**Hand-over note: automatic store for SMD reels**

I visited a contract electronics manufacturer. Its staff walk the shelves for component reels, part counts are wrong, and moisture-sensitive parts lie in the open. It wants one machine that takes reels in, counts the parts, labels the reels, stores them dry and hands them out. Similar firms are asking too, so plan for 20 machines a year.

**Reels**
- EIA-481, 8 mm tape, 178 and 330 mm across, 11.4 to 14.4 mm wide, hub hole 12.8 to 13.5 mm.
- The small ones weigh up to 0.5 kg. The large ones weigh up to 2.5 kg and hold up to 10,000 parts at 4 mm pitch.
- Room for at least 4,500 small and 350 large reels.

**Work**
- Operators wheel reels in and out in stacks of at least 25, up to 40 kg.
- One person must be able to load while another collects, without stopping the store.
- One reel in or out every 30 seconds.
- 5% relative humidity, the dry-cabinet level of J-STD-033. The customer's dryer is connected from above by 150 mm hoses.
- Losing power or air must not drop a reel. Nobody may be able to reach moving parts.

**Site**
- At most 10 m long, 3.5 m wide and 3.3 m high, handles and hose connections included.
- Under 6 t empty.
- 220 V single phase, 7 kW; compressed air at 6 bar.

**Cost**
Aim for a build cost of about 150,000 euros.

**Our means**
We are a machine builder with machining, sheet metal, welding, assembly and an electronics bench. Outside suppliers cover castings, mouldings, extrusions, gears, rubber, coatings and catalogue automation parts.

---

## What 5,000 thin discs ask for

A reel is up to 14.4 mm thick, so capacity depends on how little height each slot wastes. The heaviest case is a 2.5 kg reel at full reach. The tightest is a small reel between two neighbours. Intake has 30 s per reel, including the count.

## One aisle, two racks, two lanes

| Question | Chosen | Alternative | Why it loses |
|---|---|---|---|
| Store | Mast crane between two straight racks | Ring of racks round a turning mast | At the height limit, 35 small and 6 large columns plus 1.2 m of openings need 9.8 m of circumference. That is 3.1 m across the reel centres and over 3.6 m outside; 3.5 m is allowed |
| Handling | Travel, lift, swivel, fork | Six-axis arm on a track | It needs about 1.46 m of reach (1.15 m up or down, 0.9 m sideways), more elbow room and more money |
| Count | X-ray image | Unwinding the tape | 10,000 parts × 4 mm = 40 m; out and back at 1 m/s takes 80 s |
| Crane lift | Toothed belt | 20 mm ball screw | 0.9 m/s at 10 mm lead is 5,400 rpm; over 2.4 m it whirls near 450 rpm |

Two stations of the same size stand at the front, one for intake and one for issue. The aisle lies midway, so the fork reaches 815 mm to either hand-over nest. The issue station is set into the cabinet. The intake station stands forward, with the X-ray counter between it and the cabinet.

## A slot pitch of 20 mm

Magazines are folded channels with a pair of lanced ledges per reel. Small reels sit at 20 mm pitch, which leaves 5.6 mm between them. The fork blade is 2.5 mm thick and its hub pin stands 1.5 mm higher, so 0.8 mm remains above and below.

The reel's middle lies 180 mm beyond the blade's support. With I = 100 × 2.5³/12 = 130 mm⁴, a little less at the narrower root, the blade sags about 0.4 mm under 0.5 kg and 2 mm under 2.5 kg. Large reels get 42 mm pitch, which has room for that.

The magazines are 1 mm steel. Half of 2.5 kg on an 11 × 100 mm ledge gives 12.3 N × 11 mm / 16.7 mm³ = 8 MPa. All 104 magazines weigh about 500 kg, and each further millimetre of sheet would add as much again.

There are 88 small magazines of 58 slots and 16 large ones of 27: 5,104 and 432 reels. They stand from 405 to 2,706 mm high; the blade's top covers 400 to 2,749 mm.

## Crane and drives

The mast is a 160 × 80 slotted aluminium profile on two floor rails. Rollers at its head run along a guide under the roof. The two-stage fork moves 325 mm per stage: a pinion between two racks doubles the stroke.

With the fork out, reel and fork put about 50 N m sideways on the lift carriage. The belt pulls 127 mm to one side, which can add 30 kg × 9.8 × 0.127 = 37 N m. With the fork drawn in and facing forward, the overhang ahead of the mast gives about as much in that direction. The carriage's blocks are 110 mm apart in height, so each level takes about 800 N, shared by two size 20 blocks rated in kilonewtons.

Moving masses below are estimates, still to be weighed. Gear efficiency is taken as 0.9.

| Axis | Needed | Rated output |
|---|---|---|
| Travel | 160 kg × 2 m/s² = 320 N | 4.77 × 5 × 0.9 / 0.030 = 716 N |
| Lift | 30 kg × (9.8 + 2) = 354 N | 2.39 × 10 × 0.9 / 0.0306 = 704 N |
| Swivel | 0.5 kg m² × 10 rad/s² = 5 N m | 0.64 × 18 × 0.9 = 10 N m |
| Fork, at the blade | about 20 N | 0.32 × 5 × 0.9 / 0.013 / 2 = 55 N |
| Stack lift | 48 kg × 9.8 = 470 N | 1.27 × 2π / 0.010 × 0.9 = 718 N |
| Transfer | 8 kg × 3 m/s² = 24 N | 0.64 × 5 × 0.9 / 0.0191 = 151 N |

At 1.5 m/s the crane carries ½ × 160 × 1.5² = 180 J. The motor's peak push over the 23 mm stroke adds 3 × 716 × 0.023 = 49 J. Each end of the track has a 310 J hydraulic absorber.

## From trolley to nest

The trolley's spindle holds 450 mm of reels below its cone, or 31 of the thickest. It passes 15 mm under the bay's lintel. A screw-driven fork raises the stack until a sensor sees the top reel at 1,100 mm.

The gripper opens three barbed fingers in the hub hole, from 10.2 to 15.9 mm over their corners, so every permitted hole is covered. They reach 10 mm below the backing plate, less than the thinnest reel, and so never touch the next one.

At intake the gripper sets the reel on the X-ray detector and withdraws, and two shields shut. It then takes the reel back to the labeller and on to the nest. The shields slide sideways, so their weight cannot open them.

The chamber's end walls are 4 mm steel. At 50 keV steel attenuates about 15 per cm, so they pass e⁻⁶, or 0.2%; the 3 mm shields pass about 1%. The thinner upper side panels carry 1 mm of lead. I set 1 µSv/h at 100 mm outside as the limit.

## Making 20 a year

The cost aim rules out moulds, castings and press dies. Standard sections, flat blanks and catalogue drives do the work.

| Pieces | Material | Process |
|---|---|---|
| Cabinet frame, racks | S235 tube | Sawn, welded, painted; wall modules drilled after welding |
| Magazines | Galvanised DX51D, 1 mm | Turret-punched and lanced, folded |
| Cladding, doors | DC01, 1.2 and 1.5 mm | Laser-cut, mostly folded, powder coated |
| Mast, station frames, transfer beams | 6063-T6 profile | Sawn, drilled, tapped |
| Crane plates, fork stage | 6061-T6 | Milled, anodised |
| Fork blade, stack fork, gripper fingers | 304 | Laser-cut; stack fork also folded |
| Nest cheeks, dock guides | Acetal | Milled |
| Chamber walls, shields | S235, 4 and 3 mm | Laser-cut, zinc plated |
| Windows | Polycarbonate | Routed |
| I/O boards | FR4 | Etched and populated |

Each side wall is three welded modules, at most 2.53 m long, so they lie flat on an open lorry within the 2.55 m road width. The rack frames are 2.70 m high and must travel upright.

Servos, gearboxes, guides, X-ray set, labeller, cameras, light curtains and air cylinders are bought.

## Cables, air and stopping

Harnesses run from the rear control enclosure under the floor and along troughs. The crane's harness rolls in one loop beside the track and another up the mast, then its leads pass through the swivel's 40 mm bore. Air lines run with the station harnesses.

Travel, lift and stack lifts have brakes. The gripper's air slide has a rod lock, and its chuck keeps its grip without air. Door switches stop the machine. At 2 m/s² the crane still runs for 1.5 / 2 = 0.75 s, in which someone walking at 1.6 m/s gets 1.2 m in, and it comes closer than that to the front door. The three cabinet doors therefore need locks that hold until the crane stands still and that always open from inside. Each trolley bay has a light curtain that stops only its own station.

## Assembly and service

Floor beams, walls and floor come first, then track, crane, racks, nests and control enclosure. Roof beams follow, then end walls and end doors. Counter and stations are built aside, levelled and pushed in. Baffles are then set to the transfer beam, and side cladding and cables come last.

Fitters enter by three doors. The crane goes in from above as one unit, before the roof beams.

## Check against the brief

| Target | Verdict |
|---|---|
| 4,500 small, 350 large reels | Met: 5,104 and 432 |
| Stack of 25, 40 kg | Met: 31 reels; 470 N of 718 N |
| Load and collect together | Met: separate stations and stop zones |
| 30 s per reel | To be tested. Longest crane cycle about 19 s; intake lane about 14 s plus exposure and label |
| 5% humidity, 150 mm hoses | Humidity to be tested; hoses met, with two 150 mm roof spigots |
| No dropped reel | To be tested: finger grip on spring force alone, and the 1.5 mm hub pin's hold on a reel when the brakes stop the crane |
| No reach to moving parts | Not met until the cabinet doors lock. To be tested: stopping times behind curtains and doors |
| 10 × 3.5 × 3.3 m | Met: 9.04 × 3.12 × 3.00 m, with levers, stop button and hose spigots |
| Under 6 t | Met by estimate: 5.1 t, to be weighed |
| 220 V, 7 kW, air at 6 bar | Met: 6 bar air devices; 3.25 kW servos + 1.5 X-ray + 0.25 labeller + 0.48 at 24 V = 5.5 kW, about 6 with losses |
| 150,000 euros | Not costed; the parts list must be priced before release. Served by catalogue axes, stock profiles and sheet metal without press dies |

Weak spots still open:
- The nest hatches are no air locks. Foam seals and the dryer's overpressure must keep room air out.
- The 0.8 mm blade clearance is thin, as the blade's tip droops about 0.4 mm under its own weight. It relies on teaching the slots and is still to be tested.
- Large reels sit 901 mm from the aisle's middle; the fork's nominal reach is 900. It uses 1 of the 4 mm left before its buffers.
- At full speed the travel motor turns at 2,390 rpm, above its rated 2,000 (1,000 W / 4.77 N m), so only for short runs, which its speed-torque curve must confirm.
- A raised stack stands free above the spindle for 215 mm, about 15 reels. Runs with full stacks must show whether they shift; if they do, the stack lift needs side guides.
- The radiation survey must include the shields' slots and the cable opening in the chamber's deck.

Open points:
- The model that follows still has door switches alone. Its release waits for the locks. Still to be worked out are a bolt and keeper for each door that clear the leaf's swing, the release from inside, and the time for which the bolts hold after a stop.

design.py (build123d, millimetres) builds the pieces and their assembly, and ends with product, the parts list, where each made piece names the folder of its shop programs. Part 1 of 7:

FILE: design.py
"""Automated store for SMD reels: a dry cabinet with a mast crane between two racks, an X-ray counter and two trolley stations."""

import math
from collections import defaultdict, namedtuple
from contextlib import contextmanager
from functools import cache, wraps

from build123d import *


X, Y, Z = Vector(1, 0, 0), Vector(0, 1, 0), Vector(0, 0, 1)
BASE = (Align.CENTER, Align.CENTER, Align.MIN)
SIDES = (-1, 1)

# Materials and finishes: RAL 9005 and RAL 9006 outside
S235, DC01, DX51D, STAINLESS = "mild steel S235", "steel DC01", "galvanised steel DX51D", "stainless steel 304"
ALU, EXTRUDED, POM, FOAM = "aluminium 6061-T6", "aluminium 6063-T6", "acetal (POM)", "foam"
BLACK, WHITE, BLUE, GREY = "#2c2c2e paint", "#dcdcde paint", "#1b4586 paint", "#8d9094 paint"
ANODISED, ZINC, BRIGHT, SMOKED = "#d9dadc anodised aluminium", "zinc steel", "steel", "clear dark grey plastic"

# Metric screws: pitch, clearance hole, counterbore; heads of ISO 4762 and ISO 7380 as (across, high, key)
PITCH = {2: 0.4, 3: 0.5, 4: 0.7, 5: 0.8, 6: 1, 8: 1.25, 10: 1.5, 12: 1.75, 16: 2, 20: 2.5, 33: 1.5}  # M33 is fine
CLEARANCE = {2: 2.4, 3: 3.4, 4: 4.5, 5: 5.5, 6: 6.6, 8: 9, 10: 11, 12: 13.5}
COUNTERBORE = {2: 4.4, 3: 6.5, 4: 8, 5: 10, 6: 11, 8: 15, 10: 18, 12: 20}
CAP_HEAD = {2: (3.8, 2, 1.5), 3: (5.5, 3, 2.5), 4: (7, 4, 3), 5: (8.5, 5, 4), 6: (10, 6, 5), 8: (13, 8, 6), 10: (16, 10, 8), 12: (18, 12, 10)}
BUTTON_HEAD = {3: (5.7, 1.65, 2), 4: (7.6, 2.2, 2.5), 5: (9.5, 2.75, 3), 6: (10.5, 3.3, 4), 8: (14, 4.4, 5)}
SCREW_LENGTHS = (4, 5, 6, 8, 10, 12, 14, 16, 20, 25, 30, 35, 40, 45, 50, 55, 60, 65, 70, 80, 90, 100, 110)
DRILL_POINT = 0.3  # height of a 118 degree point, in diameters

# Slotted profile, 40 grid, slot 8
GRID, SLOT, SLOT_LIP, SLOT_WIDE, SLOT_KNEE, SLOT_DEEP, CORE_BORE, PROFILE_R = 40, 8.2, 4.3, 20, 7, 12.2, 6.8, 3
NUT_L, NUT_W, NUT_T, NUT_NECK = 16, 7.8, 5, 2

# Cabinet: its frame's faces lie PROUD behind the cladding
WIDTH, HEIGHT, PROUD = 3100, 2920, 40
BAYS, BAY, BAND_PANELS = 10, 720, 4
LENGTH = BAYS * BAY + 2 * PROUD
SEAMS = [PROUD + k * BAY for k in range(BAYS + 1)]
BAND_BAY = (WIDTH - 2 * PROUD) / BAND_PANELS
SKIN, BLACK_SKIN, SEAM_GAP = 1.5, 1.2, 4
SKIRT, WHITE_TOP, BLACK_FOOT, BAND_FOOT = 25, 1195, 1290, 1960
STRIPE_Z, STRIPE_H, STRIPE_SCREW, STRIPE_END = 1260, 200, 80, 24
BEVEL_ANGLE, LIP, LIP_SCREW = 42, 17, 10
WHITE_SCREW_X, WHITE_SCREW_Z = 300, (65, 1135)
BAND_SCREW_X, BAND_STUD = 228, 12

# Frame  #
FLOOR_TUBE, SILL_TUBE, POST_TUBE, RAIL_TUBE = (100, 100, 5), (60, 100, 4), (60, 60, 3), (40, 40, 3)
POST, BEAM = POST_TUBE[0], FLOOR_TUBE[0]
WALL = PROUD + SKIN  # outer face of the posts
INSIDE = WALL + POST
SPLICES = [k * BAY for k in (0, 3.5, 6.5, BAYS)]  # a side wall is three welded modules, each narrow enough for a lorry
FISH_PLATE, FISH_SCREWS, SPLICE_SCREW = (200, 50, 8), (-75, -30, 30, 75), 20
BEAM_Z, FLOOR_T = 88, 4  # the floor bears a fitter between two beams
BEAM_TOP = BEAM_Z + BEAM / 2
FLOOR = BEAM_TOP + FLOOR_T
ROOF_Z = 2868  # middle of top rails and roof beams
CEILING, ROOF = ROOF_Z - POST / 2, ROOF_Z + POST / 2
HEADER_Z = BAND_FOOT + POST / 2
END_PLATE_T, PAD, PAD_T, VENT = 15, 60, 12, 12
BEAM_SCREW, BEAM_SCREW_Z, ROOF_SCREW, ROOF_SCREW_Z, TOP_SCREW_Z = 25, 110, 14, ROOF_Z + 8, ROOF_Z - 16
FEET_X, SHORT_FEET_X = (200, 1435, 2900), (1200, 2900)
POCKET_X, POCKET_Y = 1140, 910  # the left station stands in this corner, on its own feet
SHEET_BAYS = 2
SHEET_L = SHEET_BAYS * BAY
UPSTAND, SPIGOT_D, SPIGOT_H, SPIGOT_FLANGE, SPIGOT_SCREW = 20, 150, 100, 210, 90

# Doors
DOOR_FOOT, DOOR_TOP, DOOR_T, DOOR_W, SIDE_DOOR_W = 40, 1956, 15, 520, 690
PLINTH_TOP, PLINTH_SCREWS = 160, ((135, 115), (585, 115), (190, 55), (360, 55), (530, 55))
REAR_DOOR_FOOT = PLINTH_TOP + SEAM_GAP
HINGE_D, HINGE_L, HINGE_PIN, HINGE_Z = 12, 50, 7, (300, 1000, 1700)
FRONT_HINGE_X, REAR_HINGE_X, SIDE_HINGE_Y = 1175, 85, SEAMS[1] + 15
LOCK_BACKSET, LOCK_PLATE, LEVER_L, SPINDLE_D, CAM_L, CAM_T = 60, (32, 170, 8), 115, 12, 62, 4

# Reels to EIA-481, and their racks  #
SMALL_REEL, LARGE_REEL, REEL_T, REEL_HOLE = 178, 330, 14.4, 13  # the hole may be 12.8 to 13.5, the reel as thin as 11.4
AISLE = 1435  # middle of the aisle, midway between the stations
RACK_END, RACK_FOOT, MAGAZINES, MAGAZINE_H, MAGAZINE_T = 6674, 400, 2, 1160, 1
SMALL_COLUMNS, LARGE_COLUMNS = {-1: 20, 1: 24}, 4
SMALL_PITCH, LARGE_PITCH, SMALL_SLOTS, LARGE_SLOTS, SMALL_STEP, LARGE_STEP = 188, 340, 58, 27, 20, 42
SMALL_BACK, LARGE_BACK = 989, 1069  # from the middle of the aisle to the magazines' backs
LEDGE_W, LEDGE_L, FIRST_LEDGE, AIR_HOLE, AIR_HOLES_Y = 100, 11, 5, 60, range(-464, 465, 232)
RACK_TUBE, UPRIGHT_TUBE, RACK_PLATE, RACK_PLATE_T, RACK_SCREW = (40, 40, 3), (40, 60, 3), (120, 80), 8, 40
SMALL_SCREWS, LARGE_SCREWS = (0,), (-152, 152)  # across a magazine's head and foot; a large one hangs beside its walls
UPRIGHT_SEAMS = {-1: (3, 5, 7), 1: (2, 3, 5, 7)}

# Bought drives and guides, to catalogue sizes  #
Servo = namedtuple("Servo", "flange flange_t length pilot pilot_h shaft shaft_l circle screw torque")  # rated N m; peak is three times that
TRAVEL_MOTOR = Servo(130, 12, 185, 110, 6, 22, 55, 145, 8, 4.77)
LIFT_MOTOR = Servo(80, 8, 160, 70, 3, 19, 35, 90, 6, 2.39)
STACK_MOTOR = Servo(60, 7, 160, 50, 3, 14, 30, 70, 5, 1.27)
SMALL_MOTOR = Servo(60, 7, 105, 50, 3, 14, 30, 70, 5, 0.64)
FORK_MOTOR = Servo(40, 5, 95, 30, 2.5, 8, 25, 46, 4, 0.32)
Planetary = namedtuple("Planetary", "d length pilot pilot_h shaft shaft_l key circle screw end_screw ratio motor")
TRAVEL_GEAR = Planetary(115, 140, 80, 4, 25, 55, 8, 100, 10, 10, 5, TRAVEL_MOTOR)
LIFT_GEAR = Planetary(80, 98, 60, 3, 20, 40, 6, 70, 6, 6, 10, LIFT_MOTOR)
TRANSFER_GEAR = Planetary(60, 78, 40, 3, 14, 35, 5, 52, 5, 5, 5, SMALL_MOTOR)
FORK_GEAR = Planetary(40, 68, 26, 2, 10, 24, 3, 34, 4, 3, 5, FORK_MOTOR)
EFFICIENCY, PEAK = 0.9, 3
Hub = namedtuple("Hub", "screw d long offset")  # slit clamping hubs, by the shaft that they grip
HUBS, SLIT = {8: Hub(3, 23, 9, 6.7), 14: Hub(4, 34, 12, 10.6), 19: Hub(5, 44, 15, 14), 22: Hub(6, 52, 18, 16.4)}, 1
Guide = namedtuple("Guide", "rail_w rail_h bolt pitch sink block_w block_l high across along screw thread")
GUIDE_25 = Guide(23, 22, 6, 60, 9, 48, 84, 40, 35, 35, 6, 8)  # HGH25CA
GUIDE_20 = Guide(20, 17.5, 5, 60, 8.5, 44, 77, 30, 32, 36, 5, 6)  # HGH20CA
GUIDE_15 = Guide(15, 15, 4, 60, 5.3, 34, 61, 28, 26, 26, 4, 5)  # HGH15CA
GUIDE_12 = Guide(24, 8.5, 4, 40, 4.5, 40, 46, 14, 28, 15, 3, 4)  # MGW12C
NUT_STRIP = (14, 5)
Belt = namedtuple("Belt", "pitch teeth outside width thick flange")
LIFT_BELT, TRANSFER_BELT = Belt(8, 24, 59.8, 30, 3.5, 70), Belt(5, 24, 37, 15, 2.2, 44)  # HTD 8M and 5M
SPACER_D, SPACER_L = 14, 75
SENSOR, SENSOR_GAP, SENSOR_LAP = (32, 14, 10), 2, 6  # at the end of a stroke, the target covers so much of a limit sensor's tip

# Crane: x from the middle of the aisle, y from the mast's face  #
TRAVEL, LIFT, SWIVEL, FORK_STAGE = 6000, 2350, 95, 325  # the blade goes twice as far as its stage
TRAVEL_START, TRAVEL_AT, LIFT_AT = 580, 1500, 700
MAST_TO_SWIVEL = 350
MAST_Y = TRAVEL_START + TRAVEL_AT + MAST_TO_SWIVEL
GAUGE, BED, BED_X, BED_BAYS, BED_BOLTS = 150, (120, 20), 155, 3, (115, 175)
BED_L, BED_TOP = BED_BAYS * BAY, FLOOR + BED[1]
TRAVEL_MODULE, TRAVEL_TEETH, RACK_TEETH, RACK_SIZE, RACK_START, RACK_SCREWS = 2, 30, 322, 24, 945, 8
RACK_L, RACK_LINE = RACK_TEETH * math.pi * TRAVEL_MODULE, -211
PINION = (RACK_LINE - TRAVEL_MODULE * TRAVEL_TEETH / 2, 50)
TRAVEL_BLOCKS_Y, TRAVEL_PLATE_T = (-120, 220), 25
PLATE_Z = BED_TOP + GUIDE_25.high
MAST_FOOT, MAST_TOP, MAST_W, MAST_D = PLATE_Z + TRAVEL_PLATE_T, 2792, 160, 80
GUSSET_L, GUSSET_H, GUSSET_T, HEAD_T = 190, 300, 12, 10
TOP_GUIDE, ROLLER_D, ROLLER_W = (40, 30, 3), 26, 12
STRIKER, BUFFER_BLOCK = (24, (-60, 160), PLATE_Z - FLOOR - SENSOR[2] - SENSOR_GAP), (110, 32, 52)
BUFFER_THREAD, BUFFER_L, BUFFER_NOSE, BUFFER_STROKE, BUFFER_Z = 33, 138, 55, 23, FLOOR + BUFFER_BLOCK[2] / 2
TROUGH, TROUGH_T, TROUGH_START, TROUGH_X, CHAIN_Z = (110, 50), 2, 950, -420, MAST_FOOT + SPACER_L
TROUGHS = {"left": 903, "crane": AISLE + TROUGH_X, "right": 2880}
LIFT_GAUGE, LIFT_RAIL_L = 60, 2550
ARM_Z, ARM_T, ARM_W, LIFT_PLATE_H, LIFT_PLATE_T, RIB_H, RIB_T = 240, 15, 160, 190, 15, 58, 12  # at the bottom of the lift
LIFT_BLOCKS_Z, CLAMP_Z, CLAMP_H, CLAMP_W, CLAMP_T, CLAMP_SCREW = (40, 150), 120, 96, 48, 10, 19  # from the arm's underside
CLAMP_ROWS = (-38, -10, 10, 38)  # four screws and six teeth hold each end of the belt
BELT_X, DRIVE_X, DRIVE_T, DRIVE_Z, IDLER_Z = 127, 153, 15, MAST_FOOT + 45, 2796
BEARING_6002, IDLER_W, IDLER_PLATE_H = (15, 32, 9, 20.4), 36, 150
IDLER_SEAT = BEARING_6002[1] - 0.02  # N7: the outer rings turn
PAD_D, PAD_H = 20, 12
LIFT_DOG, LIFT_DOG_Z = (60, 20, GUIDE_20.high - SENSOR[2] - SENSOR_GAP), 95
TABLE, TABLE_H, TABLE_D, TABLE_BORE, TABLE_SCREW, TABLE_RATIO, TABLE_HOLES = 130, 65, 110, 40, 55, 18, (28, 35)

# Fork: x outward from the swivel, z from the table's face  #
FORK_BASE, FORK_BASE_W, FORK_BASE_T, CABLE_WAY = (-65, 400), 100, 12, (18, 8)
STAGE, STAGE_W, STAGE_T, FORK_RAIL_L, FORK_BLOCKS = (-35, 395), 40, 26, 430, {"stage": (-12, 36), "blade": (-8, 40)}
FORK_MODULE, FORK_TEETH, FORK_RACK_TEETH, FORK_RACK, FORK_RACK_Y, FORK_PINION_X = 1, 26, 111, 15, 24, 60
FORK_RACK_L, FORK_RACK_LEAD = FORK_RACK_TEETH * math.pi * FORK_MODULE, 4 * math.pi * FORK_MODULE
STAGE_Z = FORK_BASE_T + GUIDE_12.high
SLIDE_Z, SLIDE_T, SLIDE_FRONT = STAGE_Z + STAGE_T + GUIDE_12.high, 11, 70
FORK_MOUNT_T, FORK_STUD, FORK_STUD_L = 10, 48, 24
BLADE_W, BLADE_T, REEL_AHEAD, HUB_PIN, HUB_PIN_SHANK = 100, 2.5, 250, (11, 1.5), 8
REEL_EYE_D, REEL_EYE_Y = 10, -31  # the reel sensor looks up through the drawn-in blade
FORK_OVERRUN, FORK_STOP, FORK_STOP_AT = 2, (30, 25, 40), (349, -34.5)

# Stations: x from the middle, y from the front face
LEFT_STATION, RIGHT_STATION = (620, -100), (2250, -1720)
STATION_W, STATION_D, STATION_H, CORNER_R = 1020, 1000, 1870, 40
DECK, DECK_T, DECK_H, STATION_ROOF_T = 180, 4, 50, 2
FOOT_RAIL_Z, LINTEL_Z, FASCIA_RAIL_Z, TOP_RAIL_Z = DECK + GRID / 2, 920, 1300, STATION_H - GRID / 2
DOOR_RAIL_Z, REAR_RAIL_Z = 580, 1000
BAY_W, BAY_D, INFILL_T, INFILL_D, PANE_T, IN_SLOT = 530, 680, 1.2, 7.5, 6, 11
GASKET_W, GASKET_IN, PANE_IN, PANEL_PAD = 8.4, 12.4, 9, (30, 5, 1.5)
SERVICE_PANE_Y, SERVICE_PANE_FOOT = (45, 998), 146
CURTAIN, CURTAIN_Z = (30, 28, 704), 550
TIE_X, TIE_Z, TIE_PAD, FLOOR_TIE = 200, 156, 40, (70, 50, 25)
STATION_FEET, STATION_CASTORS = (395, (70, 930)), (410, (190, 810))
SCREEN, SCREEN_Z, SCREEN_BODY, SCREEN_SCREW = (315, 250, 6), 1560, (276, 212, 45), (148, 116)
BUTTON_Z, BUTTON_HOLE, KEY_X, YELLOW_X, GREEN_X, STOP_X = 1365, 22.3, -125, -60, 0, 95
TOWER_AT, TOWER_D, TOWER_POLE, TOWER_BODY, LAMP_H = (365, 62), 50, 235, 145, 42
SIDE_DOOR_T, DOOR_BORDER, HANDLE_L, STATION_HINGE_Z = 3, 50, 120, 435

# Trolley
TROLLEY_W, TROLLEY_Y, TROLLEY_H, TROLLEY_Z, TROLLEY_T, TROLLEY_RIM = 440, (70, 630), 850, 155, 3, 40
TROLLEY_TUBE, TROLLEY_BARS, TROLLEY_HOLES, TROLLEY_CASTORS = (25, 25, 2), (500, 790), (38, 137, 265), (160, (115, 565))
STACK_Y, SEAT_Z, SEAT_D, SEAT_T, STACK_POST_D = 400, 400, 80, 8, 44
SPINDLE_ROD, SPINDLE_TOP, SPINDLE_CONE, SPINDLE_TIP, SPINDLE_THREAD, SPINDLE_RELIEF = 12, 885, 35, 1.5, 10, (7.7, 3)  # it just passes under the lintel
COUNTERWEIGHT, COUNTERWEIGHT_Y = (220, 80, 40), 582
DOCK_PLAY, DOCK_GUIDE_Y, DOCK_FLARE, DOCK_GUIDE_T = 0.5, 42, 160, 15

# Stack lift  #
STACK_LIFT, PICK_Z, STACK_REELS = 700, 1100, 5
FORK_LOW, FORK_T, FORK_SLOT = SEAT_Z - 5, 4, 90
COLUMN_X, STACK_RAIL_L, SCREW_OUT, SCREW_LEAD, SCREW_D = 425, 920, 38, 10, 20
CARRIAGE, NUT_ABOVE, SUPPORT_Z, BRACKET_Z, BRACKET_T = (170, 190, 45), 55, (DECK + 2, 1130), 1220, 20
SUPPORT_W, SUPPORT_AXIS, SUPPORT_SHOULDER, SUPPORT_PITCH = 70, 28, 38, 54  # BK15 and BF15
FLOATING_L, FIXED_L, FIXED_HOLES = 20, 27, (6, 21)

# Transfer and gripper  #
TRANSFER = {"left": 800, "right": 1900}
BEAM_X, TRANSFER_Z, BEAM_START, BELT_LINE, BELT_Z, PULLEY_Y, IDLER_PAST = -180, 1350, 240, -170, 1414, 280, 110
MOTOR_DECK, HANGER_Y, HANGER_T, PROP_X, PROP_SILL = 1442, 520, 8, (-330, 35), 1120
SLED, SLED_BLOCKS, SLED_SPACERS, FLAG = (140, 160, 12), 38, (24, (1360, 1395)), (72, 24, 3)
OVERRUN, STOP_BLOCK = 5, (30, 60, 45)  # from the end of a stroke to the buffer
LOOP_X, LOOP_Z = -150, (1438, 1484)  # the two runs of the gripper's rolling line
STROKE, SLIDE_BODY, SLIDE_FOOT, CHUCK_D, CHUCK_H, JAW_OUT, JAW_TRAVEL = 100, (30, 70, 190), 1266, 42, 40, 4, 3
FINGER_T, FINGER_L, FINGER_R, FINGER_POINT, BARBS, BARB = 4, 36, 4.7, 3, 4, (1.8, 0.6)
BACKING, BACKING_Z, BACKING_HOLE, BACKING_POST_D, BACKING_POSTS = ((-45, 80), 84, 12), 1196, 22, 12, ((-35, 0), (15, -27), (15, 27))  # it meets the reel 4 before the stroke ends
PORT_X, PORT_Z = (-215, 185), (1140, 1490)  # the opening that the gripper passes
LABEL_Y, PRINTER, PRINTER_Z, LABEL_PAD_Z, CAMERA_Y = 810, (260, 230, 250), 800, 1090, 700  # the pad has 5 of stroke left on the thinnest reel
PRINTER_FOOT, PRINTER_TABLE = (720, 140, 12), (220, 200, 8)

# X-ray counter, between the right station and the cabinet: x from its middle, y from its front face
COUNTER_W, COUNTER_D, COUNTER_FOOT, COUNTER_TOP, COUNTER_R = 1080, 715, 110, 2000, 14
COUNTER_SKIN, COUNTER_SPLIT, COUNTER_SEAM, COUNTER_RETURN, COUNTER_SCREWS = 2, 960, 1930, (60, 45), (120, (233, 880, 1040, 1450, 1855))
EYES = (465, (95, 620))
COUNTER_BASE_T, COUNTER_TOP_T, SHIELD_T, FRONT_POST, FRONT_POST_Y = 6, 10, 4, (60, 120, 3), 18
COUNTER_FEET, COUNT_Y, DETECTOR, NEST_Z = (430, (90, 625)), 385, (470, 470, 30), 1085
SHIELD, BEAM_WAY, BAFFLE_X, LEAD_T, LEAD_WRAP_Y = (PORT_Z[1] - PORT_Z[0], 340), (-210, 1290), (-245, -161), 1, (115, 675)  # the chamber's own ports
DECK_WAY = (50, 110, 330)  # for the cables

# Hand-over nests in their hoods
HOOD_W, HOOD_FOOT, HOOD_TOP, HOOD_T, HOOD_RIM, STAND_RIM = 460, 961, 1520, 3, 30, 45
HATCH, HATCH_Z, NEST, NEST_GAP, NEST_RECESS, NEST_SCREW = (344, 150), 1075, (220, 105), 130, 3, (80, 140)
SHUTTER_T, SHUTTER_LAP, SHUTTER_PLAY, SHUTTER_GUIDE, RODLESS, RODLESS_END = 3, 10, 0.3, (25, 13.5), 24, 60

# Seals of the dry room
SQUEEZE, SEAL_W, SEAL_Y, FLOOR_SEAL_H, DOOR_TAPE, PORT_SEAL_T, PORT_SEAL_LAP = 0.26, 25, 80, 20, (12, 1.5), 10, 10
CABLE_PORT, CABLE_PORT_X, CABLE_PORT_Z, AIR_WAY, SIGNAL_WAY = (120, 60), 300, 280, 35, (-40, 20)

# Electrics and air  #
BOARD, BOARD_R, BOARD_SCREW, BOARD_PLATE, STANDOFF = (140, 80, 1.6), 3, (65, 35), (150, 130, 2), (4.2, 8)
BOARD_SOCKETS, BOARD_PITCH, BOARD_ROW = 8, 14, 30  # plugs in each of two rows
VALVES, JUNCTION, DISTRIBUTOR = (140, 70, 55), (120, 80, 55), (50, 40, 30)
ENCLOSURE_AT, ENCLOSURE, ENCLOSURE_T, ENCLOSURE_RIM, ENCLOSURE_STUD = (2390, 6870), (800, 1200, 296), 1.5, 25, (340, 540, 15)
GEAR_PLATE, DIN_RAIL, DIN_L = (740, 1140, 2), (35, 27, 7.5, 1), 660  # top-hat rail to EN 60715
DRIVE_ROW, PC_ROW, DIN_ROW, TERMINAL_ROW = 1010, 740, 480, 250
FLOOR_HATCH, FLOOR_SLOT = (320, 90, 6945), (50, 80, 6800)
SUPPLY_X, ISOLATOR_Z, GLAND_Z, NETWORK_Z, AIR_Z = 2900, 1200, 950, 800, 600

HARNESS_D, LIFT_CHAIN_D, MOTOR_D, BUS_D, SIGNAL_D, MAINS_D = 20, 16, 8, 7, 4, 12
MOTOR_LEAD, SIGNAL_LEAD, AIR_LINE, CHAIN = "#e2701c plastic", "#55585c plastic", "#2f7fd0 plastic", "black rubber"


# ---------------------------------------------------------------- lists that the layout fills

PIECES, PLACES, HOLES = {}, defaultdict(list), defaultdict(list)
BODIES, JOINS, ORDER = defaultdict(list, frame=[]), [], []
JOINTS, COUPLES, DRIVES, STOPS, TOOLS, CABLES = [], [], [], [], [], []


def listed(function, entry):
    """Enters a piece in the parts list under its function's name."""
    name = function.__name__.removeprefix("make_").replace("_", " ").capitalize()
    PIECES[name] = entry

    @cache
    @wraps(function)
    def build():
        BUILDING.append(name)
        return function()

    build.piece = name
    return build


BUILDING = []


def made(material, finish, **more):
    return lambda f: listed(f, {"folder": f.__name__.removeprefix("make_"), "material": material, "finish": finish, **more})


def bought(sold_as, material, finish, grams=None, **more):
    return lambda f: listed(f, {"bought": sold_as, "material": material, "finish": finish, **({"grams": grams} if grams else {}), **more})


# ---------------------------------------------------------------- features


def at(x=0, y=0, z=0, along=X, up=Z):
    """A place, with the directions of the piece's own x and z."""
    return Plane((x, y, z), x_dir=along, z_dir=up).location


def corners(dx, dy, x=0, y=0):
    return [(x + i * dx, y + j * dy) for i in SIDES for j in SIDES]


def block(x, y, z, mode=Mode.ADD):
    """A box between two values of x, of y and of z; one number is a width about the middle."""
    x, y, z = (sorted(v) if isinstance(v, tuple) else (-v / 2, v / 2) for v in (x, y, z))
    with Locations((x[0], y[0], z[0])):
        Box(x[1] - x[0], y[1] - y[0], z[1] - z[0], align=Align.MIN, mode=mode)


def boss(d, z0, z1, *places, mode=Mode.ADD):
    """Round bosses along z."""
    with Locations(*[(x, y, min(z0, z1)) for x, y in places or [(0, 0)]]):
        Cylinder(d / 2, abs(z1 - z0), align=BASE, mode=mode)


def bore(d, z0, z1, *places):
    boss(d, z0, z1, *places, mode=Mode.SUBTRACT)


def outline(points):
    """A face through corners (x, y) or (x, y, radius)."""
    area = sum(a[0] * b[1] - a[1] * b[0] for a, b in zip(points, points[1:] + points[:1]))
    with BuildSketch() as sketch:
        Polygon(*[p[:2] for p in (points if area > 0 else points[::-1])], align=None)
        for radius in {p[2] for p in points if len(p) > 2}:
            fillet([sketch.vertices().sort_by_distance((*p[:2], 0))[0] for p in points if p[2:] == (radius,)], radius)
    return sketch.sketch.face()


def rounded(w, h, r=0, x=0, y=0):
    """Corners of a rectangle."""
    return [(x + i * w / 2, y + j * h / 2, *[r] * bool(r)) for i, j in ((-1, -1), (1, -1), (1, 1), (-1, 1))]


def slab(points, t, plane=Plane.XY, mode=Mode.ADD):
    extrude(plane * outline(points), amount=t, dir=plane.z_dir, mode=mode)


def turned(points, mode=Mode.ADD):
    """A body of revolution about z, through corners (radius, z)."""
    revolve(Plane.XZ * outline(points), Axis.Z, mode=mode)


def hexagon(across, z0, z1, mode=Mode.ADD):
    r = across / math.sqrt(3)
    slab([(r * math.cos(k * math.pi / 3), r * math.sin(k * math.pi / 3)) for k in range(6)], z1 - z0, Plane.XY.offset(z0), mode)


def screw_holes():
    """Cuts the hole series that the layout's screws ask of the piece in hand."""
    tools = []
    for hole in HOLES[BUILDING[-1]]:
        r, depth = hole["d"] / 2, hole["depth"]
        side = [(r, 0), (r, depth)]
        if hole.get("sink"):
            side = [(hole["sink_d"] / 2, -hole["sink"]), (hole["sink_d"] / 2, 0)] + side
        if hole.get("cone"):
            side = [(hole["cone"] / 2, 0), (r, hole["cone"] / 2 - r), (r, depth)]
        tip = side[-1][1]
        if hole.get("blind"):
            core = hole["d"] - PITCH[hole["d"]]
            side += [(core / 2, depth), (core / 2, depth + 2 * PITCH[hole["d"]])]
            tip = side[-1][1] + DRILL_POINT * core
        section = Face(Wire.make_polygon([(u, 0, v) for u, v in [(0, side[0][1]), *side, (0, tip)]]))
        tools.append(Plane(hole["at"], z_dir=hole["way"]).location * Solid.revolve(section, 360, Axis.Z))
    if tools:
        add(tools, mode=Mode.SUBTRACT)


def flange(plane, a, b, t, angle, reach, flare=(0, 0), radius=None):
    """Bends a flange off the edge from a to b, which has the sheet on its right. The flange's ends flare out; returns its plane, x along the edge."""
    radius = radius or t
    a, b = plane.from_local_coords(a), plane.from_local_coords(b)
    along, length, up = (b - a).normalized(), (b - a).length, plane.z_dir
    axis = Axis(a + up * (t + radius if angle > 0 else -radius), along if angle > 0 else -along)
    add(Solid.revolve(Face(Wire.make_polygon([a, b, b + up * t, a + up * t])), abs(angle), axis))
    turn = Axis((0, 0, 0), axis.direction)
    bent = Plane(axis.position + (a - axis.position).rotate(turn, abs(angle)), x_dir=along, z_dir=up.rotate(turn, abs(angle)))
    slab([(0, 0), (length, 0), (length + flare[1], reach), (-flare[0], reach)], t, bent)
    return bent


def pan(w, h, t, left=0, right=0, bottom=0, top=0):
    """A sheet of w x h outside on z = 0, with square flanges of these outside heights (negative: bent down) and a relief at each corner."""
    edge = 2 * t
    x0, x1 = -w / 2 + edge * bool(left), w / 2 - edge * bool(right)
    y0, y1 = -h / 2 + edge * bool(bottom), h / 2 - edge * bool(top)
    ring, highs = [(x0, y0), (x0, y1), (x1, y1), (x1, y0)], [left, top, right, bottom]
    slab(ring, t)
    for k, high in enumerate(highs):
        if high and highs[k - 1]:
            bore(2 * t, 0, t, ring[k])
    planes = []
    for k, high in enumerate(highs):
        if high:
            a, b = Vector(ring[k]), Vector(ring[(k + 1) % 4])
            relief = (b - a).normalized() * t
            planes.append(flange(Plane.XY, a + relief * bool(highs[k - 1]), b - relief * bool(highs[(k + 1) % 4]), t, math.copysign(90, high), abs(high) - edge))
    return planes


def folded(w, h, t, **flanges):
    with BuildPart() as part:
        pan(w, h, t, **flanges)
        screw_holes()
    return part.part


def plate(points, t, windows=(), holes=()):
    """A flat piece on z = 0, with windows (lists of corners) and round holes (d, x, y)."""
    with BuildPart() as part:
        slab(points, t)
        for window in windows:
            slab(window, t, mode=Mode.SUBTRACT)
        for d, x, y in holes:
            bore(d, 0, t, (x, y))
        screw_holes()
    return part.part


def tube(section, length):
    """Hollow section (w, h, wall) along z."""
    w, h, wall = section
    with BuildPart() as part:
        with BuildSketch():
            RectangleRounded(w, h, 1.5 * wall)
            RectangleRounded(w - 2 * wall, h - 2 * wall, 0.5 * wall, mode=Mode.SUBTRACT)
        extrude(amount=length)
        screw_holes()
    return part.part


def t_slot(middle, along):
    """Corners of one slot, in a face that runs that way round the section, counterclockwise."""
    half = [(SLOT / 2, 0), (SLOT / 2, SLOT_LIP), (SLOT_WIDE / 2, SLOT_LIP), (SLOT_WIDE / 2, SLOT_KNEE), (SLOT_WIDE / 2 - SLOT_DEEP + SLOT_KNEE, SLOT_DEEP)]
    return [tuple(Vector(middle) + along * u + Z.cross(along) * v)[:2] for u, v in [(-u, v) for u, v in half] + half[::-1]]


def profile_section(across=1, deep=1):
    """Outline, core bores and hollows of a slotted profile of so many grid squares."""
    w, h, points = across * GRID, deep * GRID, []
    for corner, along, count in zip(rounded(w, h), (X, Y, -X, -Y), (across, deep) * 2):
        points.append((*corner, PROFILE_R))
        for k in range(count):
            points += t_slot(Vector(corner) + along * GRID * (k + 0.5), along)
    cores = [(GRID * (i + 0.5) - w / 2, GRID * (j + 0.5) - h / 2) for i in range(across) for j in range(deep)]
    hollows = [rounded(GRID - 14, GRID - 14, 4, GRID * i - w / 2, GRID * j - h / 2) for i in range(1, across) for j in range(1, deep)]
    if not hollows:
        hollows = [rounded(14, GRID - 6, 3, GRID * i - w / 2) for i in range(1, across)] + [rounded(GRID - 6, 14, 3, 0, GRID * j - h / 2) for j in range(1, deep)]
    return points, cores, hollows


def extrusion(section, length):
    points, cores, hollows = section
    with BuildPart() as part:
        slab(points, length)
        bore(CORE_BORE, 0, length, *cores)
        for hollow in hollows:
            slab(hollow, length, mode=Mode.SUBTRACT)
        screw_holes()
    return part.part


# ---------------------------------------------------------------- placing, fastening and order of assembly

SITE, CARRIER, STEPS, GROUPS = [Location()], ["frame"], [ORDER], []


def point(p):
    return (SITE[-1] * Location(Vector(p))).position


def heading(v):
    return point(v) - point((0, 0, 0))


def xyz(v):
    return [round(c, 3) + 0.0 for c in v]


@contextmanager
def site(place=Location(), body=None):
    """What follows is placed from here, and moves with this body."""
    SITE.append(SITE[-1] * place)
    CARRIER.append(body or CARRIER[-1])
    yield
    SITE.pop()
    CARRIER.pop()


def step(copies, way=Z, travel=100, **more):
    route = {"path": [xyz(heading(move)) for move in way]} if isinstance(way, list) else {"from": xyz(heading(way)), "travel": travel}
    STEPS[-1].append({"put": list(copies), **route, **more})


@contextmanager
def group(name, way=Z, travel=100):
    """What follows is built aside, and then comes in from that way."""
    GROUPS.append(name)
    name = f"{name} {GROUPS.count(name)}"
    STEPS.append([])
    yield
    STEPS[-2].append({"group": name, "steps": STEPS.pop()})
    step(["@" + name], way, travel)


def place(piece, where=Location(), body=None):
    name = getattr(piece, "piece", piece)
    PLACES[name].append(SITE[-1] * where)
    copy = f"{name}-{len(PLACES[name])}"
    if (body or CARRIER[-1]) != "frame":
        BODIES[body or CARRIER[-1]].append(copy)
    return copy


def put(piece, where=Location(), way=Z, travel=100, body=None):
    """Places one copy, or a list of them, as the next step."""
    copies = [place(piece, w, body) for w in (where if isinstance(where, list) else [where])]
    step(copies, way, travel)
    return copies if isinstance(where, list) else copies[0]


def join(how, copy, *others):
    JOINS.extend([copy, other, how] for other in others)


def ask_hole(copy, start, way, d, depth, **more):
    """Adds a hole to the series of this copy's piece."""
    name, _, number = copy.rpartition("-")
    back = PLACES[name][int(number) - 1].inverse() * SITE[-1]
    a, b = ((back * Location(p)).position for p in (Vector(start), Vector(start) + way))
    hole = {"at": xyz(a), "way": xyz(b - a), "d": d, "depth": round(depth, 3), **{k: v for k, v in more.items() if v}}
    for old in HOLES[name]:
        gap, axis = a - Vector(old["at"]), Vector(old["way"])
        if old["d"] == d and gap.cross(axis).length < 0.01 and axis.cross(b - a).length < 0.01:
            low, high = sorted((gap.dot(axis), gap.dot(axis) + depth * axis.dot(b - a)))
            if low < old["depth"] and high > 0:
                if not old.get("sink"):
                    old.update(at=xyz(Vector(old["at"]) + axis * min(low, 0)), depth=round(max(high, old["depth"]) - min(low, 0), 3))
                return
    HOLES[name].append(hole)


def screws(size, heads, way, through, into, grip, wall=0, sink=0):
    """Screws (kind, d, length) whose heads bear at these points. They pass through grip of the copies named, sunk by so much, into a blind thread or a tapped wall."""
    kind, d, length = size
    name, copies = f"{kind} screw M{d}x{length}", []
    PIECES[name] = {"bought": f"{SCREW_STANDARD[kind]} M{d}x{length}", **({"finish": "blackened steel"} if kind == "Black" else {})}
    for k, head in enumerate(map(Vector, heads)):
        copies.append(place(name, Plane(head, z_dir=-way).location))
        for copy in through:
            ask_hole(copy[k] if isinstance(copy, list) else copy, head, way, CLEARANCE[d], grip, sink=sink, sink_d=sink and COUNTERBORE[d], cone=kind == "Sunk" and 2.24 * d)
        if into:
            ask_hole(into[k] if isinstance(into, list) else into, head + way * grip, way, d, wall or length - grip + 2 * PITCH[d], tap=True, blind=not wall)
    step(copies, -way, length + sink + 15)
    return copies


SCREW_STANDARD = {"Cap": "ISO4762", "Button": "ISO7380", "Black": "ISO7380", "Sunk": "ISO10642"}


def cap(d, length):
    return "Cap", d, length


def button(d, length):
    return "Button", d, length


def longest(d, grip, most, kind="Cap"):
    """The longest stock screw that goes no further in than most."""
    return kind, d, max(length for length in SCREW_LENGTHS if length <= grip + most)


def bolt(d, faces, way, through, into, thick, sunk=False, wall=0):
    """Cap screws from these points on the face of a part so thick, into a blind thread or one of that depth."""
    sink = d + 0.5 if sunk is True else sunk
    return screws(longest(d, thick - sink, wall - 0.5 if wall else 2 * d), [Vector(p) + way * sink for p in faces], way, through, into, thick - sink, wall, sink)


def slot_screws(d, heads, way, run, through, grip, kind="Cap", sink=0, aside=False):
    """Screws into hammer nuts, which are dropped into slots that run that way, and turned, before the part goes on, or while the slotted piece is still aside."""
    before = max(k for k, s in enumerate(STEPS[-1]) if " screw M" not in s.get("put", [""])[0])
    for head in heads:
        seat = Vector(head) + way * (grip + SLOT_LIP)
        nut = place(f"Slot nut M{d}", at(*seat, run.cross(way), -way))
        step([nut], -way, 20, turn={"at": xyz(point(seat)), "axis": xyz(heading(way)), "angle": 90})
        last = STEPS[-1].pop()
        if aside:
            STEPS[-1][before - 1]["steps"].append(last)
        else:
            STEPS[-1].insert(before, last)
    PIECES[f"Slot nut M{d}"] = {"bought": f"hammer nut M{d} for slot 8", "material": "steel", "finish": ZINC,
                                "threads": [{"male": False, "d": d, "pitch": PITCH[d], "from": [0, 0, NUT_NECK], "to": [0, 0, -NUT_T]}]}
    return screws(longest(d, grip, SLOT_DEEP - 0.5, kind), heads, way, through, None, grip, sink=sink)


def couple(follows, drive, ratio, between, **more):
    COUPLES.append({"follows": follows, "drive": drive, "ratio": round(ratio, 4), "between": list(between), **more})


def drive(name, by, rated, peak, speed, brake=False):
    DRIVES.append({"joint": name, "by": list(by), "rated": round(rated), "peak": round(peak), "speed": speed, "brake": brake})


def joint(name, kind, on, moves, where, axis, span=None, **more):
    JOINTS.append({"name": name, "type": kind, "on": on, "moves": moves, "at": xyz(point(where)), "axis": xyz(heading(axis)), **({"range": list(span)} if span else {}), **more})


# ---------------------------------------------------------------- standard parts


@cache
def make_screw(kind, d, length):
    with BuildPart() as part:
        if kind == "Cap":
            across, high, key = CAP_HEAD[d]
            turned([(0, -length), (d / 2, -length), (d / 2, 0), (across / 2, 0), (across / 2, high), (0, high)])
        elif kind == "Sunk":
            high, key = 0, BUTTON_HEAD[d][2]
            turned([(0, -length), (d / 2, -length), (d / 2, -0.62 * d), (1.12 * d, 0), (0, 0)])
        else:
            across, high, key = BUTTON_HEAD[d]
            turned([(0, -length), (d / 2, -length), (d / 2, 0), (across / 2, 0), (0.45 * across, 0.4 * high), (0.7 * key, high), (0, high)])
        hexagon(key, high - 0.4 * d, high, Mode.SUBTRACT)
    return part.part


@cache
def make_slot_nut(d):
    with BuildPart() as part:
        knee = SLOT_KNEE - SLOT_LIP
        half = [(NUT_L / 2, 0), (NUT_L / 2, -knee), (NUT_L / 2 - NUT_T + knee, -NUT_T)]
        slab(half + [(-x, z) for x, z in half[::-1]], NUT_W, Plane.XZ.offset(-NUT_W / 2))
        boss(NUT_W, 0, NUT_NECK)
        bore(d, -NUT_T, NUT_NECK)
    return part.part


# ---------------------------------------------------------------- cabinet frame

BEAM_L, SHORT_BEAM_L = WIDTH - 2 * INSIDE - 2 * END_PLATE_T, WIDTH - INSIDE - POCKET_X - 2 * END_PLATE_T


@made(S235, GREY)
def make_floor_beam():
    return tube(FLOOR_TUBE, BEAM_L)


@made(S235, GREY)
def make_short_floor_beam():
    return tube(FLOOR_TUBE, SHORT_BEAM_L)


@made(S235, GREY)
def make_floor_beam_plate():
    return plate(rounded(BEAM, BEAM, 8), END_PLATE_T)


@made(S235, GREY)
def make_foot_pad():
    return plate(rounded(PAD, PAD, 6), PAD_T)


@bought("levelling foot M20 x 70, pad 70", "steel", ZINC, 420, threads=[{"male": True, "d": 20, "pitch": 2.5, "from": [0, 0, 22], "to": [0, 0, 80]}])
def make_cabinet_foot():
    with BuildPart() as part:
        turned([(0, 0), (35, 0), (35, 6), (14, 13), (10, 13), (10, 80), (0, 80)])
        hexagon(24, 13, 22)
    return part.part


def module_tube(section, n):
    return tube(section, SPLICES[n + 1] - SPLICES[n])


@made(S235, BLACK)
def make_long_sill():
    return module_tube(SILL_TUBE, 0)


@made(S235, BLACK)
def make_short_sill():
    return module_tube(SILL_TUBE, 1)


@made(S235, BLACK)
def make_end_sill():
    return module_tube(SILL_TUBE, 2)


@made(S235, BLACK)
def make_long_top_rail():
    return module_tube(POST_TUBE, 0)


@made(S235, BLACK)
def make_short_top_rail():
    return module_tube(POST_TUBE, 1)


@made(S235, BLACK)
def make_end_top_rail():
    return module_tube(POST_TUBE, 2)


@made(S235, WHITE)
def make_sill_cap():
    """It closes the left sill, under the corner post."""
    return plate(rounded(SILL_TUBE[0] - 2, SILL_TUBE[1] - 2, 5), POST_TUBE[2])


@made(S235, ZINC)
def make_fish_plate():
    return plate(rounded(*FISH_PLATE[:2], 6), FISH_PLATE[2])


@made(S235, BLACK)
def make_post():
    return tube(POST_TUBE, CEILING - BEAM_TOP)


@made(S235, WHITE)
def make_corner_post():
    return tube(POST_TUBE, CEILING - BEAM_TOP)


@made(S235, BLACK)
def make_panel_rail():
    return tube(RAIL_TUBE, BAY - 20)


@made(S235, BLACK)
def make_splice_rail():
    """The panel rail of a bay in which two modules meet; it is screwed on."""
    return tube(RAIL_TUBE, BAY - 20)


@made(S235, BLACK)
def make_roof_beam():
    return tube(POST_TUBE, BEAM_L)


@made(S235, BLACK)
def make_end_beam():
    return tube(POST_TUBE, BEAM_L)


@made(S235, BLACK)
def make_header():
    return tube(POST_TUBE, BEAM_L)


@made(S235, BLACK)
def make_band_stud():
    """It stands on a header, behind the foot of a band panel."""
    return plate(rounded(BAND_STUD, BAND_STUD), PROUD - BLACK_SKIN)


@made(S235, BLACK)
def make_roof_beam_plate():
    return plate(rounded(POST, POST, 5), END_PLATE_T)


@made(S235, GREY)
def make_door_post():
    return tube(POST_TUBE, BAND_FOOT - BEAM_TOP)


@made(S235, GREY)
def make_wall_post():
    return tube(POST_TUBE, BAND_FOOT - BEAM_TOP)


FLOOR_W = WIDTH - 2 * INSIDE - 2


@made(DX51D, ZINC)
def make_floor_sheet():
    return plate(rounded(FLOOR_W, SHEET_L - 1), FLOOR_T)


@made(DX51D, ZINC)
def make_front_floor_sheet():
    x, y, notch = FLOOR_W / 2, (SHEET_L - 1) / 2, (POCKET_X - WIDTH / 2, POCKET_Y - SEAMS[1])
    return plate([(notch[0], POST + 2 - y), (x, POST + 2 - y), (x, y), (-x, y), (-x, notch[1]), (*notch, 5)], FLOOR_T)


@made(DX51D, ZINC)
def make_rear_floor_sheet():
    posts = [REAR_LATCH_X, REAR_LATCH_X + REAR_WALL_W]
    ways = [rounded(*FLOOR_HATCH[:2], 10, ENCLOSURE_AT[0] - WIDTH / 2, FLOOR_HATCH[2] - SEAMS[-2])]
    ways += [rounded(*FLOOR_SLOT[:2], 10, x - WIDTH / 2, FLOOR_SLOT[2] - SEAMS[-2]) for x in TROUGHS.values()]
    return plate(rounded(FLOOR_W, SHEET_L - 1), FLOOR_T, ways + [rounded(POST + 12, 2 * POST + 12, 4, x - WIDTH / 2, SHEET_L / 2) for x in posts])


# ---------------------------------------------------------------- cladding

ROOF_W = WIDTH / 2 - PROUD - 0.5


def roof_pan(hole=0):
    with BuildPart() as part:
        pan(ROOF_W, SHEET_L - 1, SKIN, left=-POST, right=UPSTAND, bottom=UPSTAND, top=UPSTAND)
        if hole:
            bore(hole, 0, SKIN)
        screw_holes()
    return part.part


@made(DC01, BLACK)
def make_roof_panel():
    return roof_pan()


@made(DC01, BLACK)
def make_roof_duct_panel():
    return roof_pan(SPIGOT_D - 2)


@bought("flanged duct spigot DN150, for the dryer's hose", "steel", ZINC, 520)
def make_dry_air_spigot():
    with BuildPart() as part:
        r = SPIGOT_D / 2
        turned([(r - 1, 0), (SPIGOT_FLANGE / 2, 0), (SPIGOT_FLANGE / 2, 3), (r, 3), (r, SPIGOT_H), (r - 1, SPIGOT_H)])
        screw_holes()
    return part.part


def bevelled_panel(w, h):
    """Face on z = 0, foot on y = 0. Three bevels; the two upright ones end in lips that lie on the frame."""
    t, turn = BLACK_SKIN, math.radians(BEVEL_ANGLE)
    slope = (PROUD - t - 3 * t * (1 - math.cos(turn))) / math.sin(turn)
    spread = slope * math.cos(turn)
    x, y0, y1 = w / 2 - LIP - spread - 3 * t * math.sin(turn), 2 * t, h - spread - 2 * t
    with BuildPart() as part:
        slab([(-x, y0), (x, y0), (x, y1), (-x, y1)], t)
        bore(2 * t, 0, t, (-x, y0), (x, y0), (-x, y1), (x, y1))
        high = y1 - y0 - 2 * t
        left = flange(Plane.XY, (-x, y0 + t), (-x, y1 - t), t, BEVEL_ANGLE, slope, (0, spread))
        flange(left, (0, slope), (high + spread, slope), t, -BEVEL_ANGLE, LIP)
        right = flange(Plane.XY, (x, y1 - t), (x, y0 + t), t, BEVEL_ANGLE, slope, (spread, 0))
        flange(right, (-spread, slope), (high, slope), t, -BEVEL_ANGLE, LIP)
        flange(Plane.XY, (t - x, y1), (x - t, y1), t, BEVEL_ANGLE, slope, (spread, spread))
        flange(Plane.XY, (x - t, y0), (t - x, y0), t, 90, PROUD - 3 * t, (spread - 2 * t, spread - 2 * t))
        screw_holes()
    return part.part


@made(DC01, BLACK)
def make_black_side_panel():
    return bevelled_panel(BAY - SEAM_GAP, HEIGHT - BLACK_FOOT)


@made(DC01, BLACK)
def make_black_lintel_panel():
    return bevelled_panel(BAY - SEAM_GAP, HEIGHT - BAND_FOOT)


@made(DC01, BLACK)
def make_black_band_panel():
    return bevelled_panel(BAND_BAY - SEAM_GAP, HEIGHT - BAND_FOOT)


@made(DC01, BLACK)
def make_lintel_strip():
    return plate(rounded(BAY - 1, POST), SKIN)


@made(DC01, WHITE)
def make_white_panel():
    deep = PROUD - 0.5
    return folded(BAY - SEAM_GAP, WHITE_TOP - SKIRT, SKIN, left=deep, right=deep, bottom=deep, top=deep)


@made(DC01, BLUE)
def make_stripe():
    return plate(rounded(BAY - 1, STRIPE_H), SKIN)


@made(DC01, BLUE)
def make_corner_stripe():
    with BuildPart() as part:
        slab(rounded(BAY - 0.5 - SKIN, STRIPE_H, x=(SKIN - 0.5) / 2), SKIN)
        flange(Plane.XY, (SKIN - BAY / 2, -STRIPE_H / 2), (SKIN - BAY / 2, STRIPE_H / 2), SKIN, 90, STRIPE_END - 2 * SKIN)
        screw_holes()
    return part.part


WALL_SHEET_H, WALL_SHEET_Z = BAND_FOOT - 2 - SKIRT, (BAND_FOOT - 2 + SKIRT) / 2
FRONT_LATCH_X, REAR_LATCH_X = FRONT_HINGE_X + DOOR_W + 20, REAR_HINGE_X + DOOR_W + 20  # middles of the latch posts
FRONT_WALL_W, REAR_WALL_W = WIDTH - WALL - FRONT_LATCH_X, (WIDTH - WALL - REAR_LATCH_X) / 2


@made(DC01, WHITE)
def make_front_wall():
    x = RIGHT_STATION[0] - FRONT_LATCH_X - FRONT_WALL_W / 2
    return plate(rounded(FRONT_WALL_W, WALL_SHEET_H), SKIN, [rounded(HOOD_W + 12, HOOD_TOP - HOOD_FOOT + 12, 4, x, (HOOD_TOP + HOOD_FOOT) / 2 - WALL_SHEET_Z),
                                                             rounded(*CABLE_PORT, 4, x + CABLE_PORT_X, CABLE_PORT_Z - WALL_SHEET_Z)])


@made(DC01, WHITE)
def make_rear_wall():
    return plate(rounded(REAR_WALL_W - 1, WALL_SHEET_H), SKIN)


@made(DC01, WHITE)
def make_supply_wall():
    return plate(rounded(REAR_WALL_W - 1, WALL_SHEET_H), SKIN)


LINTEL_X, LINTEL_FOOT = (INSIDE - 20, FRONT_HINGE_X), STATION_H + 10  # it laps the corner post and the door post


@made(DC01, GREY)
def make_pocket_lintel():
    return plate(rounded(LINTEL_X[1] - LINTEL_X[0], BAND_FOOT + POST - LINTEL_FOOT), SKIN)


# ---------------------------------------------------------------- doors


def door_leaf(w, foot=DOOR_FOOT):
    with BuildPart() as part:
        pan(w, DOOR_TOP - foot, SKIN, left=DOOR_T, right=DOOR_T, bottom=DOOR_T, top=DOOR_T)
        for side in SIDES:  # a relief halves each long flange, behind the middle hinge and beside the lock
            root = side * (w / 2 - 2 * SKIN)
            bore(2 * SKIN, 0, SKIN, (root, 0))
            block((root, side * w), 2 * SKIN, (0, DOOR_T), Mode.SUBTRACT)
        bore(SPINDLE_D + 4, 0, SKIN, (w / 2 - LOCK_BACKSET, 0))
        screw_holes()
    return part.part


@made(DC01, WHITE)
def make_end_door():
    return door_leaf(DOOR_W)


@made(DC01, WHITE)
def make_rear_door():
    return door_leaf(DOOR_W, REAR_DOOR_FOOT)


@made(DC01, WHITE)
def make_door_plinth():
    left, right = WALL, REAR_LATCH_X - 1
    return plate(rounded(right - left, PLINTH_TOP - SKIRT, 2, (left + right) / 2, (PLINTH_TOP + SKIRT) / 2), SKIN)


@made(DC01, WHITE)
def make_side_door():
    return door_leaf(SIDE_DOOR_W)


@made(DC01, BLACK)
def make_door_cladding():
    return plate(rounded(SIDE_DOOR_W - 4, DOOR_TOP - 2 - BLACK_FOOT), BLACK_SKIN)


@made(DC01, BLUE)
def make_door_stripe():
    return plate(rounded(SIDE_DOOR_W - 4, BLACK_FOOT - WHITE_TOP - 1), SKIN)


@bought("weld-on lift-off hinge 12 x 100, pin half", "mild steel S235", GREY, 55)
def make_hinge_pin():
    with BuildPart() as part:
        boss(HINGE_D, -HINGE_L, 0)
        block(HINGE_D - 4, (0, HINGE_D / 2 + 2), (-HINGE_L, 0))
        boss(HINGE_PIN - 0.1, 0, HINGE_L / 2)
    return part.part

@bought("weld-on lift-off hinge 12 x 100, socket half", "mild steel S235", WHITE, 45)
def make_hinge_socket():
    with BuildPart() as part:
        boss(HINGE_D, 0, HINGE_L)
        block((0, HINGE_D / 2 + 1), HINGE_D - 4, (0, HINGE_L))
        bore(HINGE_PIN, 0, HINGE_L / 2 + 2)
    return part.part


LOCK = "lever lock with sprung lever and long plate"
SPINDLE_L = DOOR_T + 1 + POST + 0.2


@bought(LOCK, "zinc", "chrome", 190)
def make_lock_plate():
    with BuildPart() as part:
        slab(rounded(*LOCK_PLATE[:2], 12), LOCK_PLATE[2])
        bore(SPINDLE_D + 0.1, 0, LOCK_PLATE[2])
        screw_holes()
    return part.part


@bought(LOCK, "zinc", "chrome", 210)
def make_lock_lever():
    with BuildPart() as part:
        boss(SPINDLE_D, -SPINDLE_L, LOCK_PLATE[2])
        block(8, 8, (-SPINDLE_L - CAM_T + 0.2, -SPINDLE_L))
        boss(22, LOCK_PLATE[2], 30)
        slab(rounded(LEVER_L + 11, 20, 9, (11 - LEVER_L) / 2), 11, Plane.XY.offset(30))
        screw_holes()
    return part.part


@made(S235, ZINC)
def make_lock_cam():
    return plate(rounded(CAM_L + 14, 24, 8, (CAM_L - 14) / 2), CAM_T, [rounded(8.3, 8.3)])


# ---------------------------------------------------------------- racks


def ledge_roots(slots, pitch):
    return [FIRST_LEDGE + k * pitch - MAGAZINE_H / 2 for k in range(slots)]


def ledge_middle(reel):
    """From the magazine's back to the middle of its reels."""
    return MAGAZINE_T + 2 + reel / 2


def magazine(reel, slots, pitch):
    """A channel, back on z = 0, whose walls have a lanced ledge for each reel."""
    t, inside, middle, roots = MAGAZINE_T, reel + 4, ledge_middle(reel), ledge_roots(slots, pitch)
    with BuildPart() as part:
        pan(inside + 2 * t, MAGAZINE_H - 1, t, left=middle + LEDGE_W / 2 + 15, right=middle + LEDGE_W / 2 + 15)
        bore(AIR_HOLE, 0, t, *[(0, y) for y in AIR_HOLES_Y])
        with Locations(*[(s * (inside + t) / 2, y + LEDGE_L / 2, middle) for s in SIDES for y in roots]):
            Box(t, LEDGE_L, LEDGE_W, mode=Mode.SUBTRACT)
        with Locations(*[(s * (inside + t - LEDGE_L) / 2, y, middle) for s in SIDES for y in roots]):
            Box(LEDGE_L, t, LEDGE_W)
        screw_holes()
    return part.part


@made(DX51D, ZINC)
def make_small_magazine():
    return magazine(SMALL_REEL, SMALL_SLOTS, SMALL_STEP)


@made(DX51D, ZINC)
def make_large_magazine():
    return magazine(LARGE_REEL, LARGE_SLOTS, LARGE_STEP)


@made(S235, GREY)
def make_rack_upright():
    return tube(UPRIGHT_TUBE, CEILING - FLOOR - 2 * RACK_PLATE_T)


@made(S235, GREY)
def make_rack_foot():
    return plate(rounded(*RACK_PLATE, 6), RACK_PLATE_T)


@made(S235, GREY)
def make_rack_head():
    return plate(rounded(*RACK_PLATE, 6), RACK_PLATE_T)


LARGE_START = RACK_END - LARGE_COLUMNS * LARGE_PITCH
LARGE_RAIL_START = SEAMS[7] - UPRIGHT_TUBE[1] / 2


@made(S235, GREY)
def make_left_rack_rail():
    return tube(RACK_TUBE, SMALL_COLUMNS[-1] * SMALL_PITCH)


@made(S235, GREY)
def make_right_rack_rail():
    return tube(RACK_TUBE, SMALL_COLUMNS[1] * SMALL_PITCH)


@made(S235, GREY)
def make_large_rack_rail():
    return tube(RACK_TUBE, RACK_END - LARGE_RAIL_START)


# ---------------------------------------------------------------- motors, gearboxes, guides and belts


def on_circle(d):
    return corners(d / math.sqrt(8), d / math.sqrt(8))


def motor_case(m):
    """Flange on z = 0, shaft toward +z; brake and encoder under the rear cap, one socket for power, brake and encoder on +y."""
    with BuildPart() as part:
        slab(rounded(m.flange, m.flange, m.flange / 20), m.flange_t, Plane.XY.offset(-m.flange_t))
        boss(m.pilot, 0, m.pilot_h)
        slab(rounded(m.flange, m.flange), 0.8 * m.length - m.flange_t, Plane.XY.offset(-0.8 * m.length))
        relief = m.flange - m.circle / math.sqrt(2) + 2 * m.screw + 1
        for x, y in corners(m.flange / 2, m.flange / 2):
            slab(rounded(relief, relief, m.screw, x, y), m.length, Plane.XY.offset(-m.length - m.flange_t), Mode.SUBTRACT)
        boss(0.85 * m.flange, -m.length, -0.8 * m.length)
        block(0.35 * m.flange, (m.flange / 2, m.flange / 2 + 14), (-0.6 * m.length - 8, -0.6 * m.length + 8))
        bore(m.shaft + 0.1, -0.75 * m.length - 0.1, m.pilot_h)
        bore(0.5 * m.flange + 1, -0.55 * m.length - 0.1, -0.15 * m.length + 0.1)
        screw_holes()
    return part.part


def motor_rotor(m):
    with BuildPart() as part:
        boss(m.shaft, -0.75 * m.length, m.shaft_l)
        boss(0.5 * m.flange, -0.55 * m.length, -0.15 * m.length)
    return part.part


def gearbox_case(g):
    """Output face on z = 0, motor adapter at the far end."""
    m = g.motor
    with BuildPart() as part:
        boss(g.d, -g.length, 0)
        boss(g.pilot, 0, g.pilot_h)
        slab(rounded(m.flange, m.flange, m.flange / 20), 0.3 * g.length, Plane.XY.offset(-g.length))
        bore(m.pilot + 0.05, -g.length, m.pilot_h + 0.5 - g.length)
        bore(HUBS[m.shaft].d + 1, -g.length, m.pilot_h + 1.1 + HUBS[m.shaft].long - g.length)
        bore(1.7 * m.shaft + 0.2, -g.length, -0.4 * g.length)
        bore(0.65 * g.d + 0.2, -0.45 * g.length - 0.1, -0.3 * g.length + 0.1)
        bore(g.shaft + 0.1, -0.4 * g.length, g.pilot_h)
        screw_holes()
    return part.part


def input_shaft(m, d, z0, z1):
    """A shaft with a slit hub for the motor whose flange is at z0."""
    hub, start = HUBS[m.shaft], z0 + m.pilot_h + 1
    with BuildPart() as part:
        boss(d, start, z1)
        boss(hub.d, start, start + hub.long)
        bore(m.shaft, z0, z0 + m.shaft_l + 1)
        block((0, hub.d), SLIT, (z0, z0 + m.shaft_l - 3), Mode.SUBTRACT)
        screw_holes()
    return part.part


def gearbox_input(g):
    return input_shaft(g.motor, 1.7 * g.motor.shaft, -g.length, -0.45 * g.length - 0.5)


def gearbox_output(g):
    """The planet carrier with its keyed shaft."""
    with BuildPart() as part:
        boss(0.65 * g.d, -0.45 * g.length, -0.3 * g.length)
        boss(g.shaft, -0.3 * g.length, g.shaft_l)
        block((0, g.shaft / 2 + 0.4 * g.key), g.key, (0.45 * g.shaft_l, g.shaft_l - 1))
        screw_holes()
    return part.part


def keyed_bore(g):
    """For a gearbox's shaft, which ends at its own shaft length; an end screw draws the wheel on."""
    bore(g.shaft + 0.02, 0, g.shaft_l)
    block((0, g.shaft / 2 + 0.4 * g.key + 0.2), g.key + 0.02, (0, g.shaft_l), Mode.SUBTRACT)
    screw_holes()


def servo(watts, brake=""):
    return f"single-cable AC servo motor 220 V {watts} W with 17-bit absolute encoder{brake}"


BRAKED = " and 24 V spring-applied brake"


@bought(servo(1000, BRAKED), "aluminium", BLACK, 6800)
def make_travel_motor():
    return motor_case(TRAVEL_MOTOR)


@bought(servo(1000, BRAKED), "steel", "steel", 1800)
def make_travel_rotor():
    return motor_rotor(TRAVEL_MOTOR)


@bought(servo(750, BRAKED), "aluminium", BLACK, 2900)
def make_lift_motor():
    return motor_case(LIFT_MOTOR)


@bought(servo(750, BRAKED), "steel", "steel", 700)
def make_lift_rotor():
    return motor_rotor(LIFT_MOTOR)


@bought(servo(400, BRAKED), "aluminium", BLACK, 1600)
def make_stack_motor():
    return motor_case(STACK_MOTOR)


@bought(servo(400, BRAKED), "steel", "steel", 400)
def make_stack_rotor():
    return motor_rotor(STACK_MOTOR)
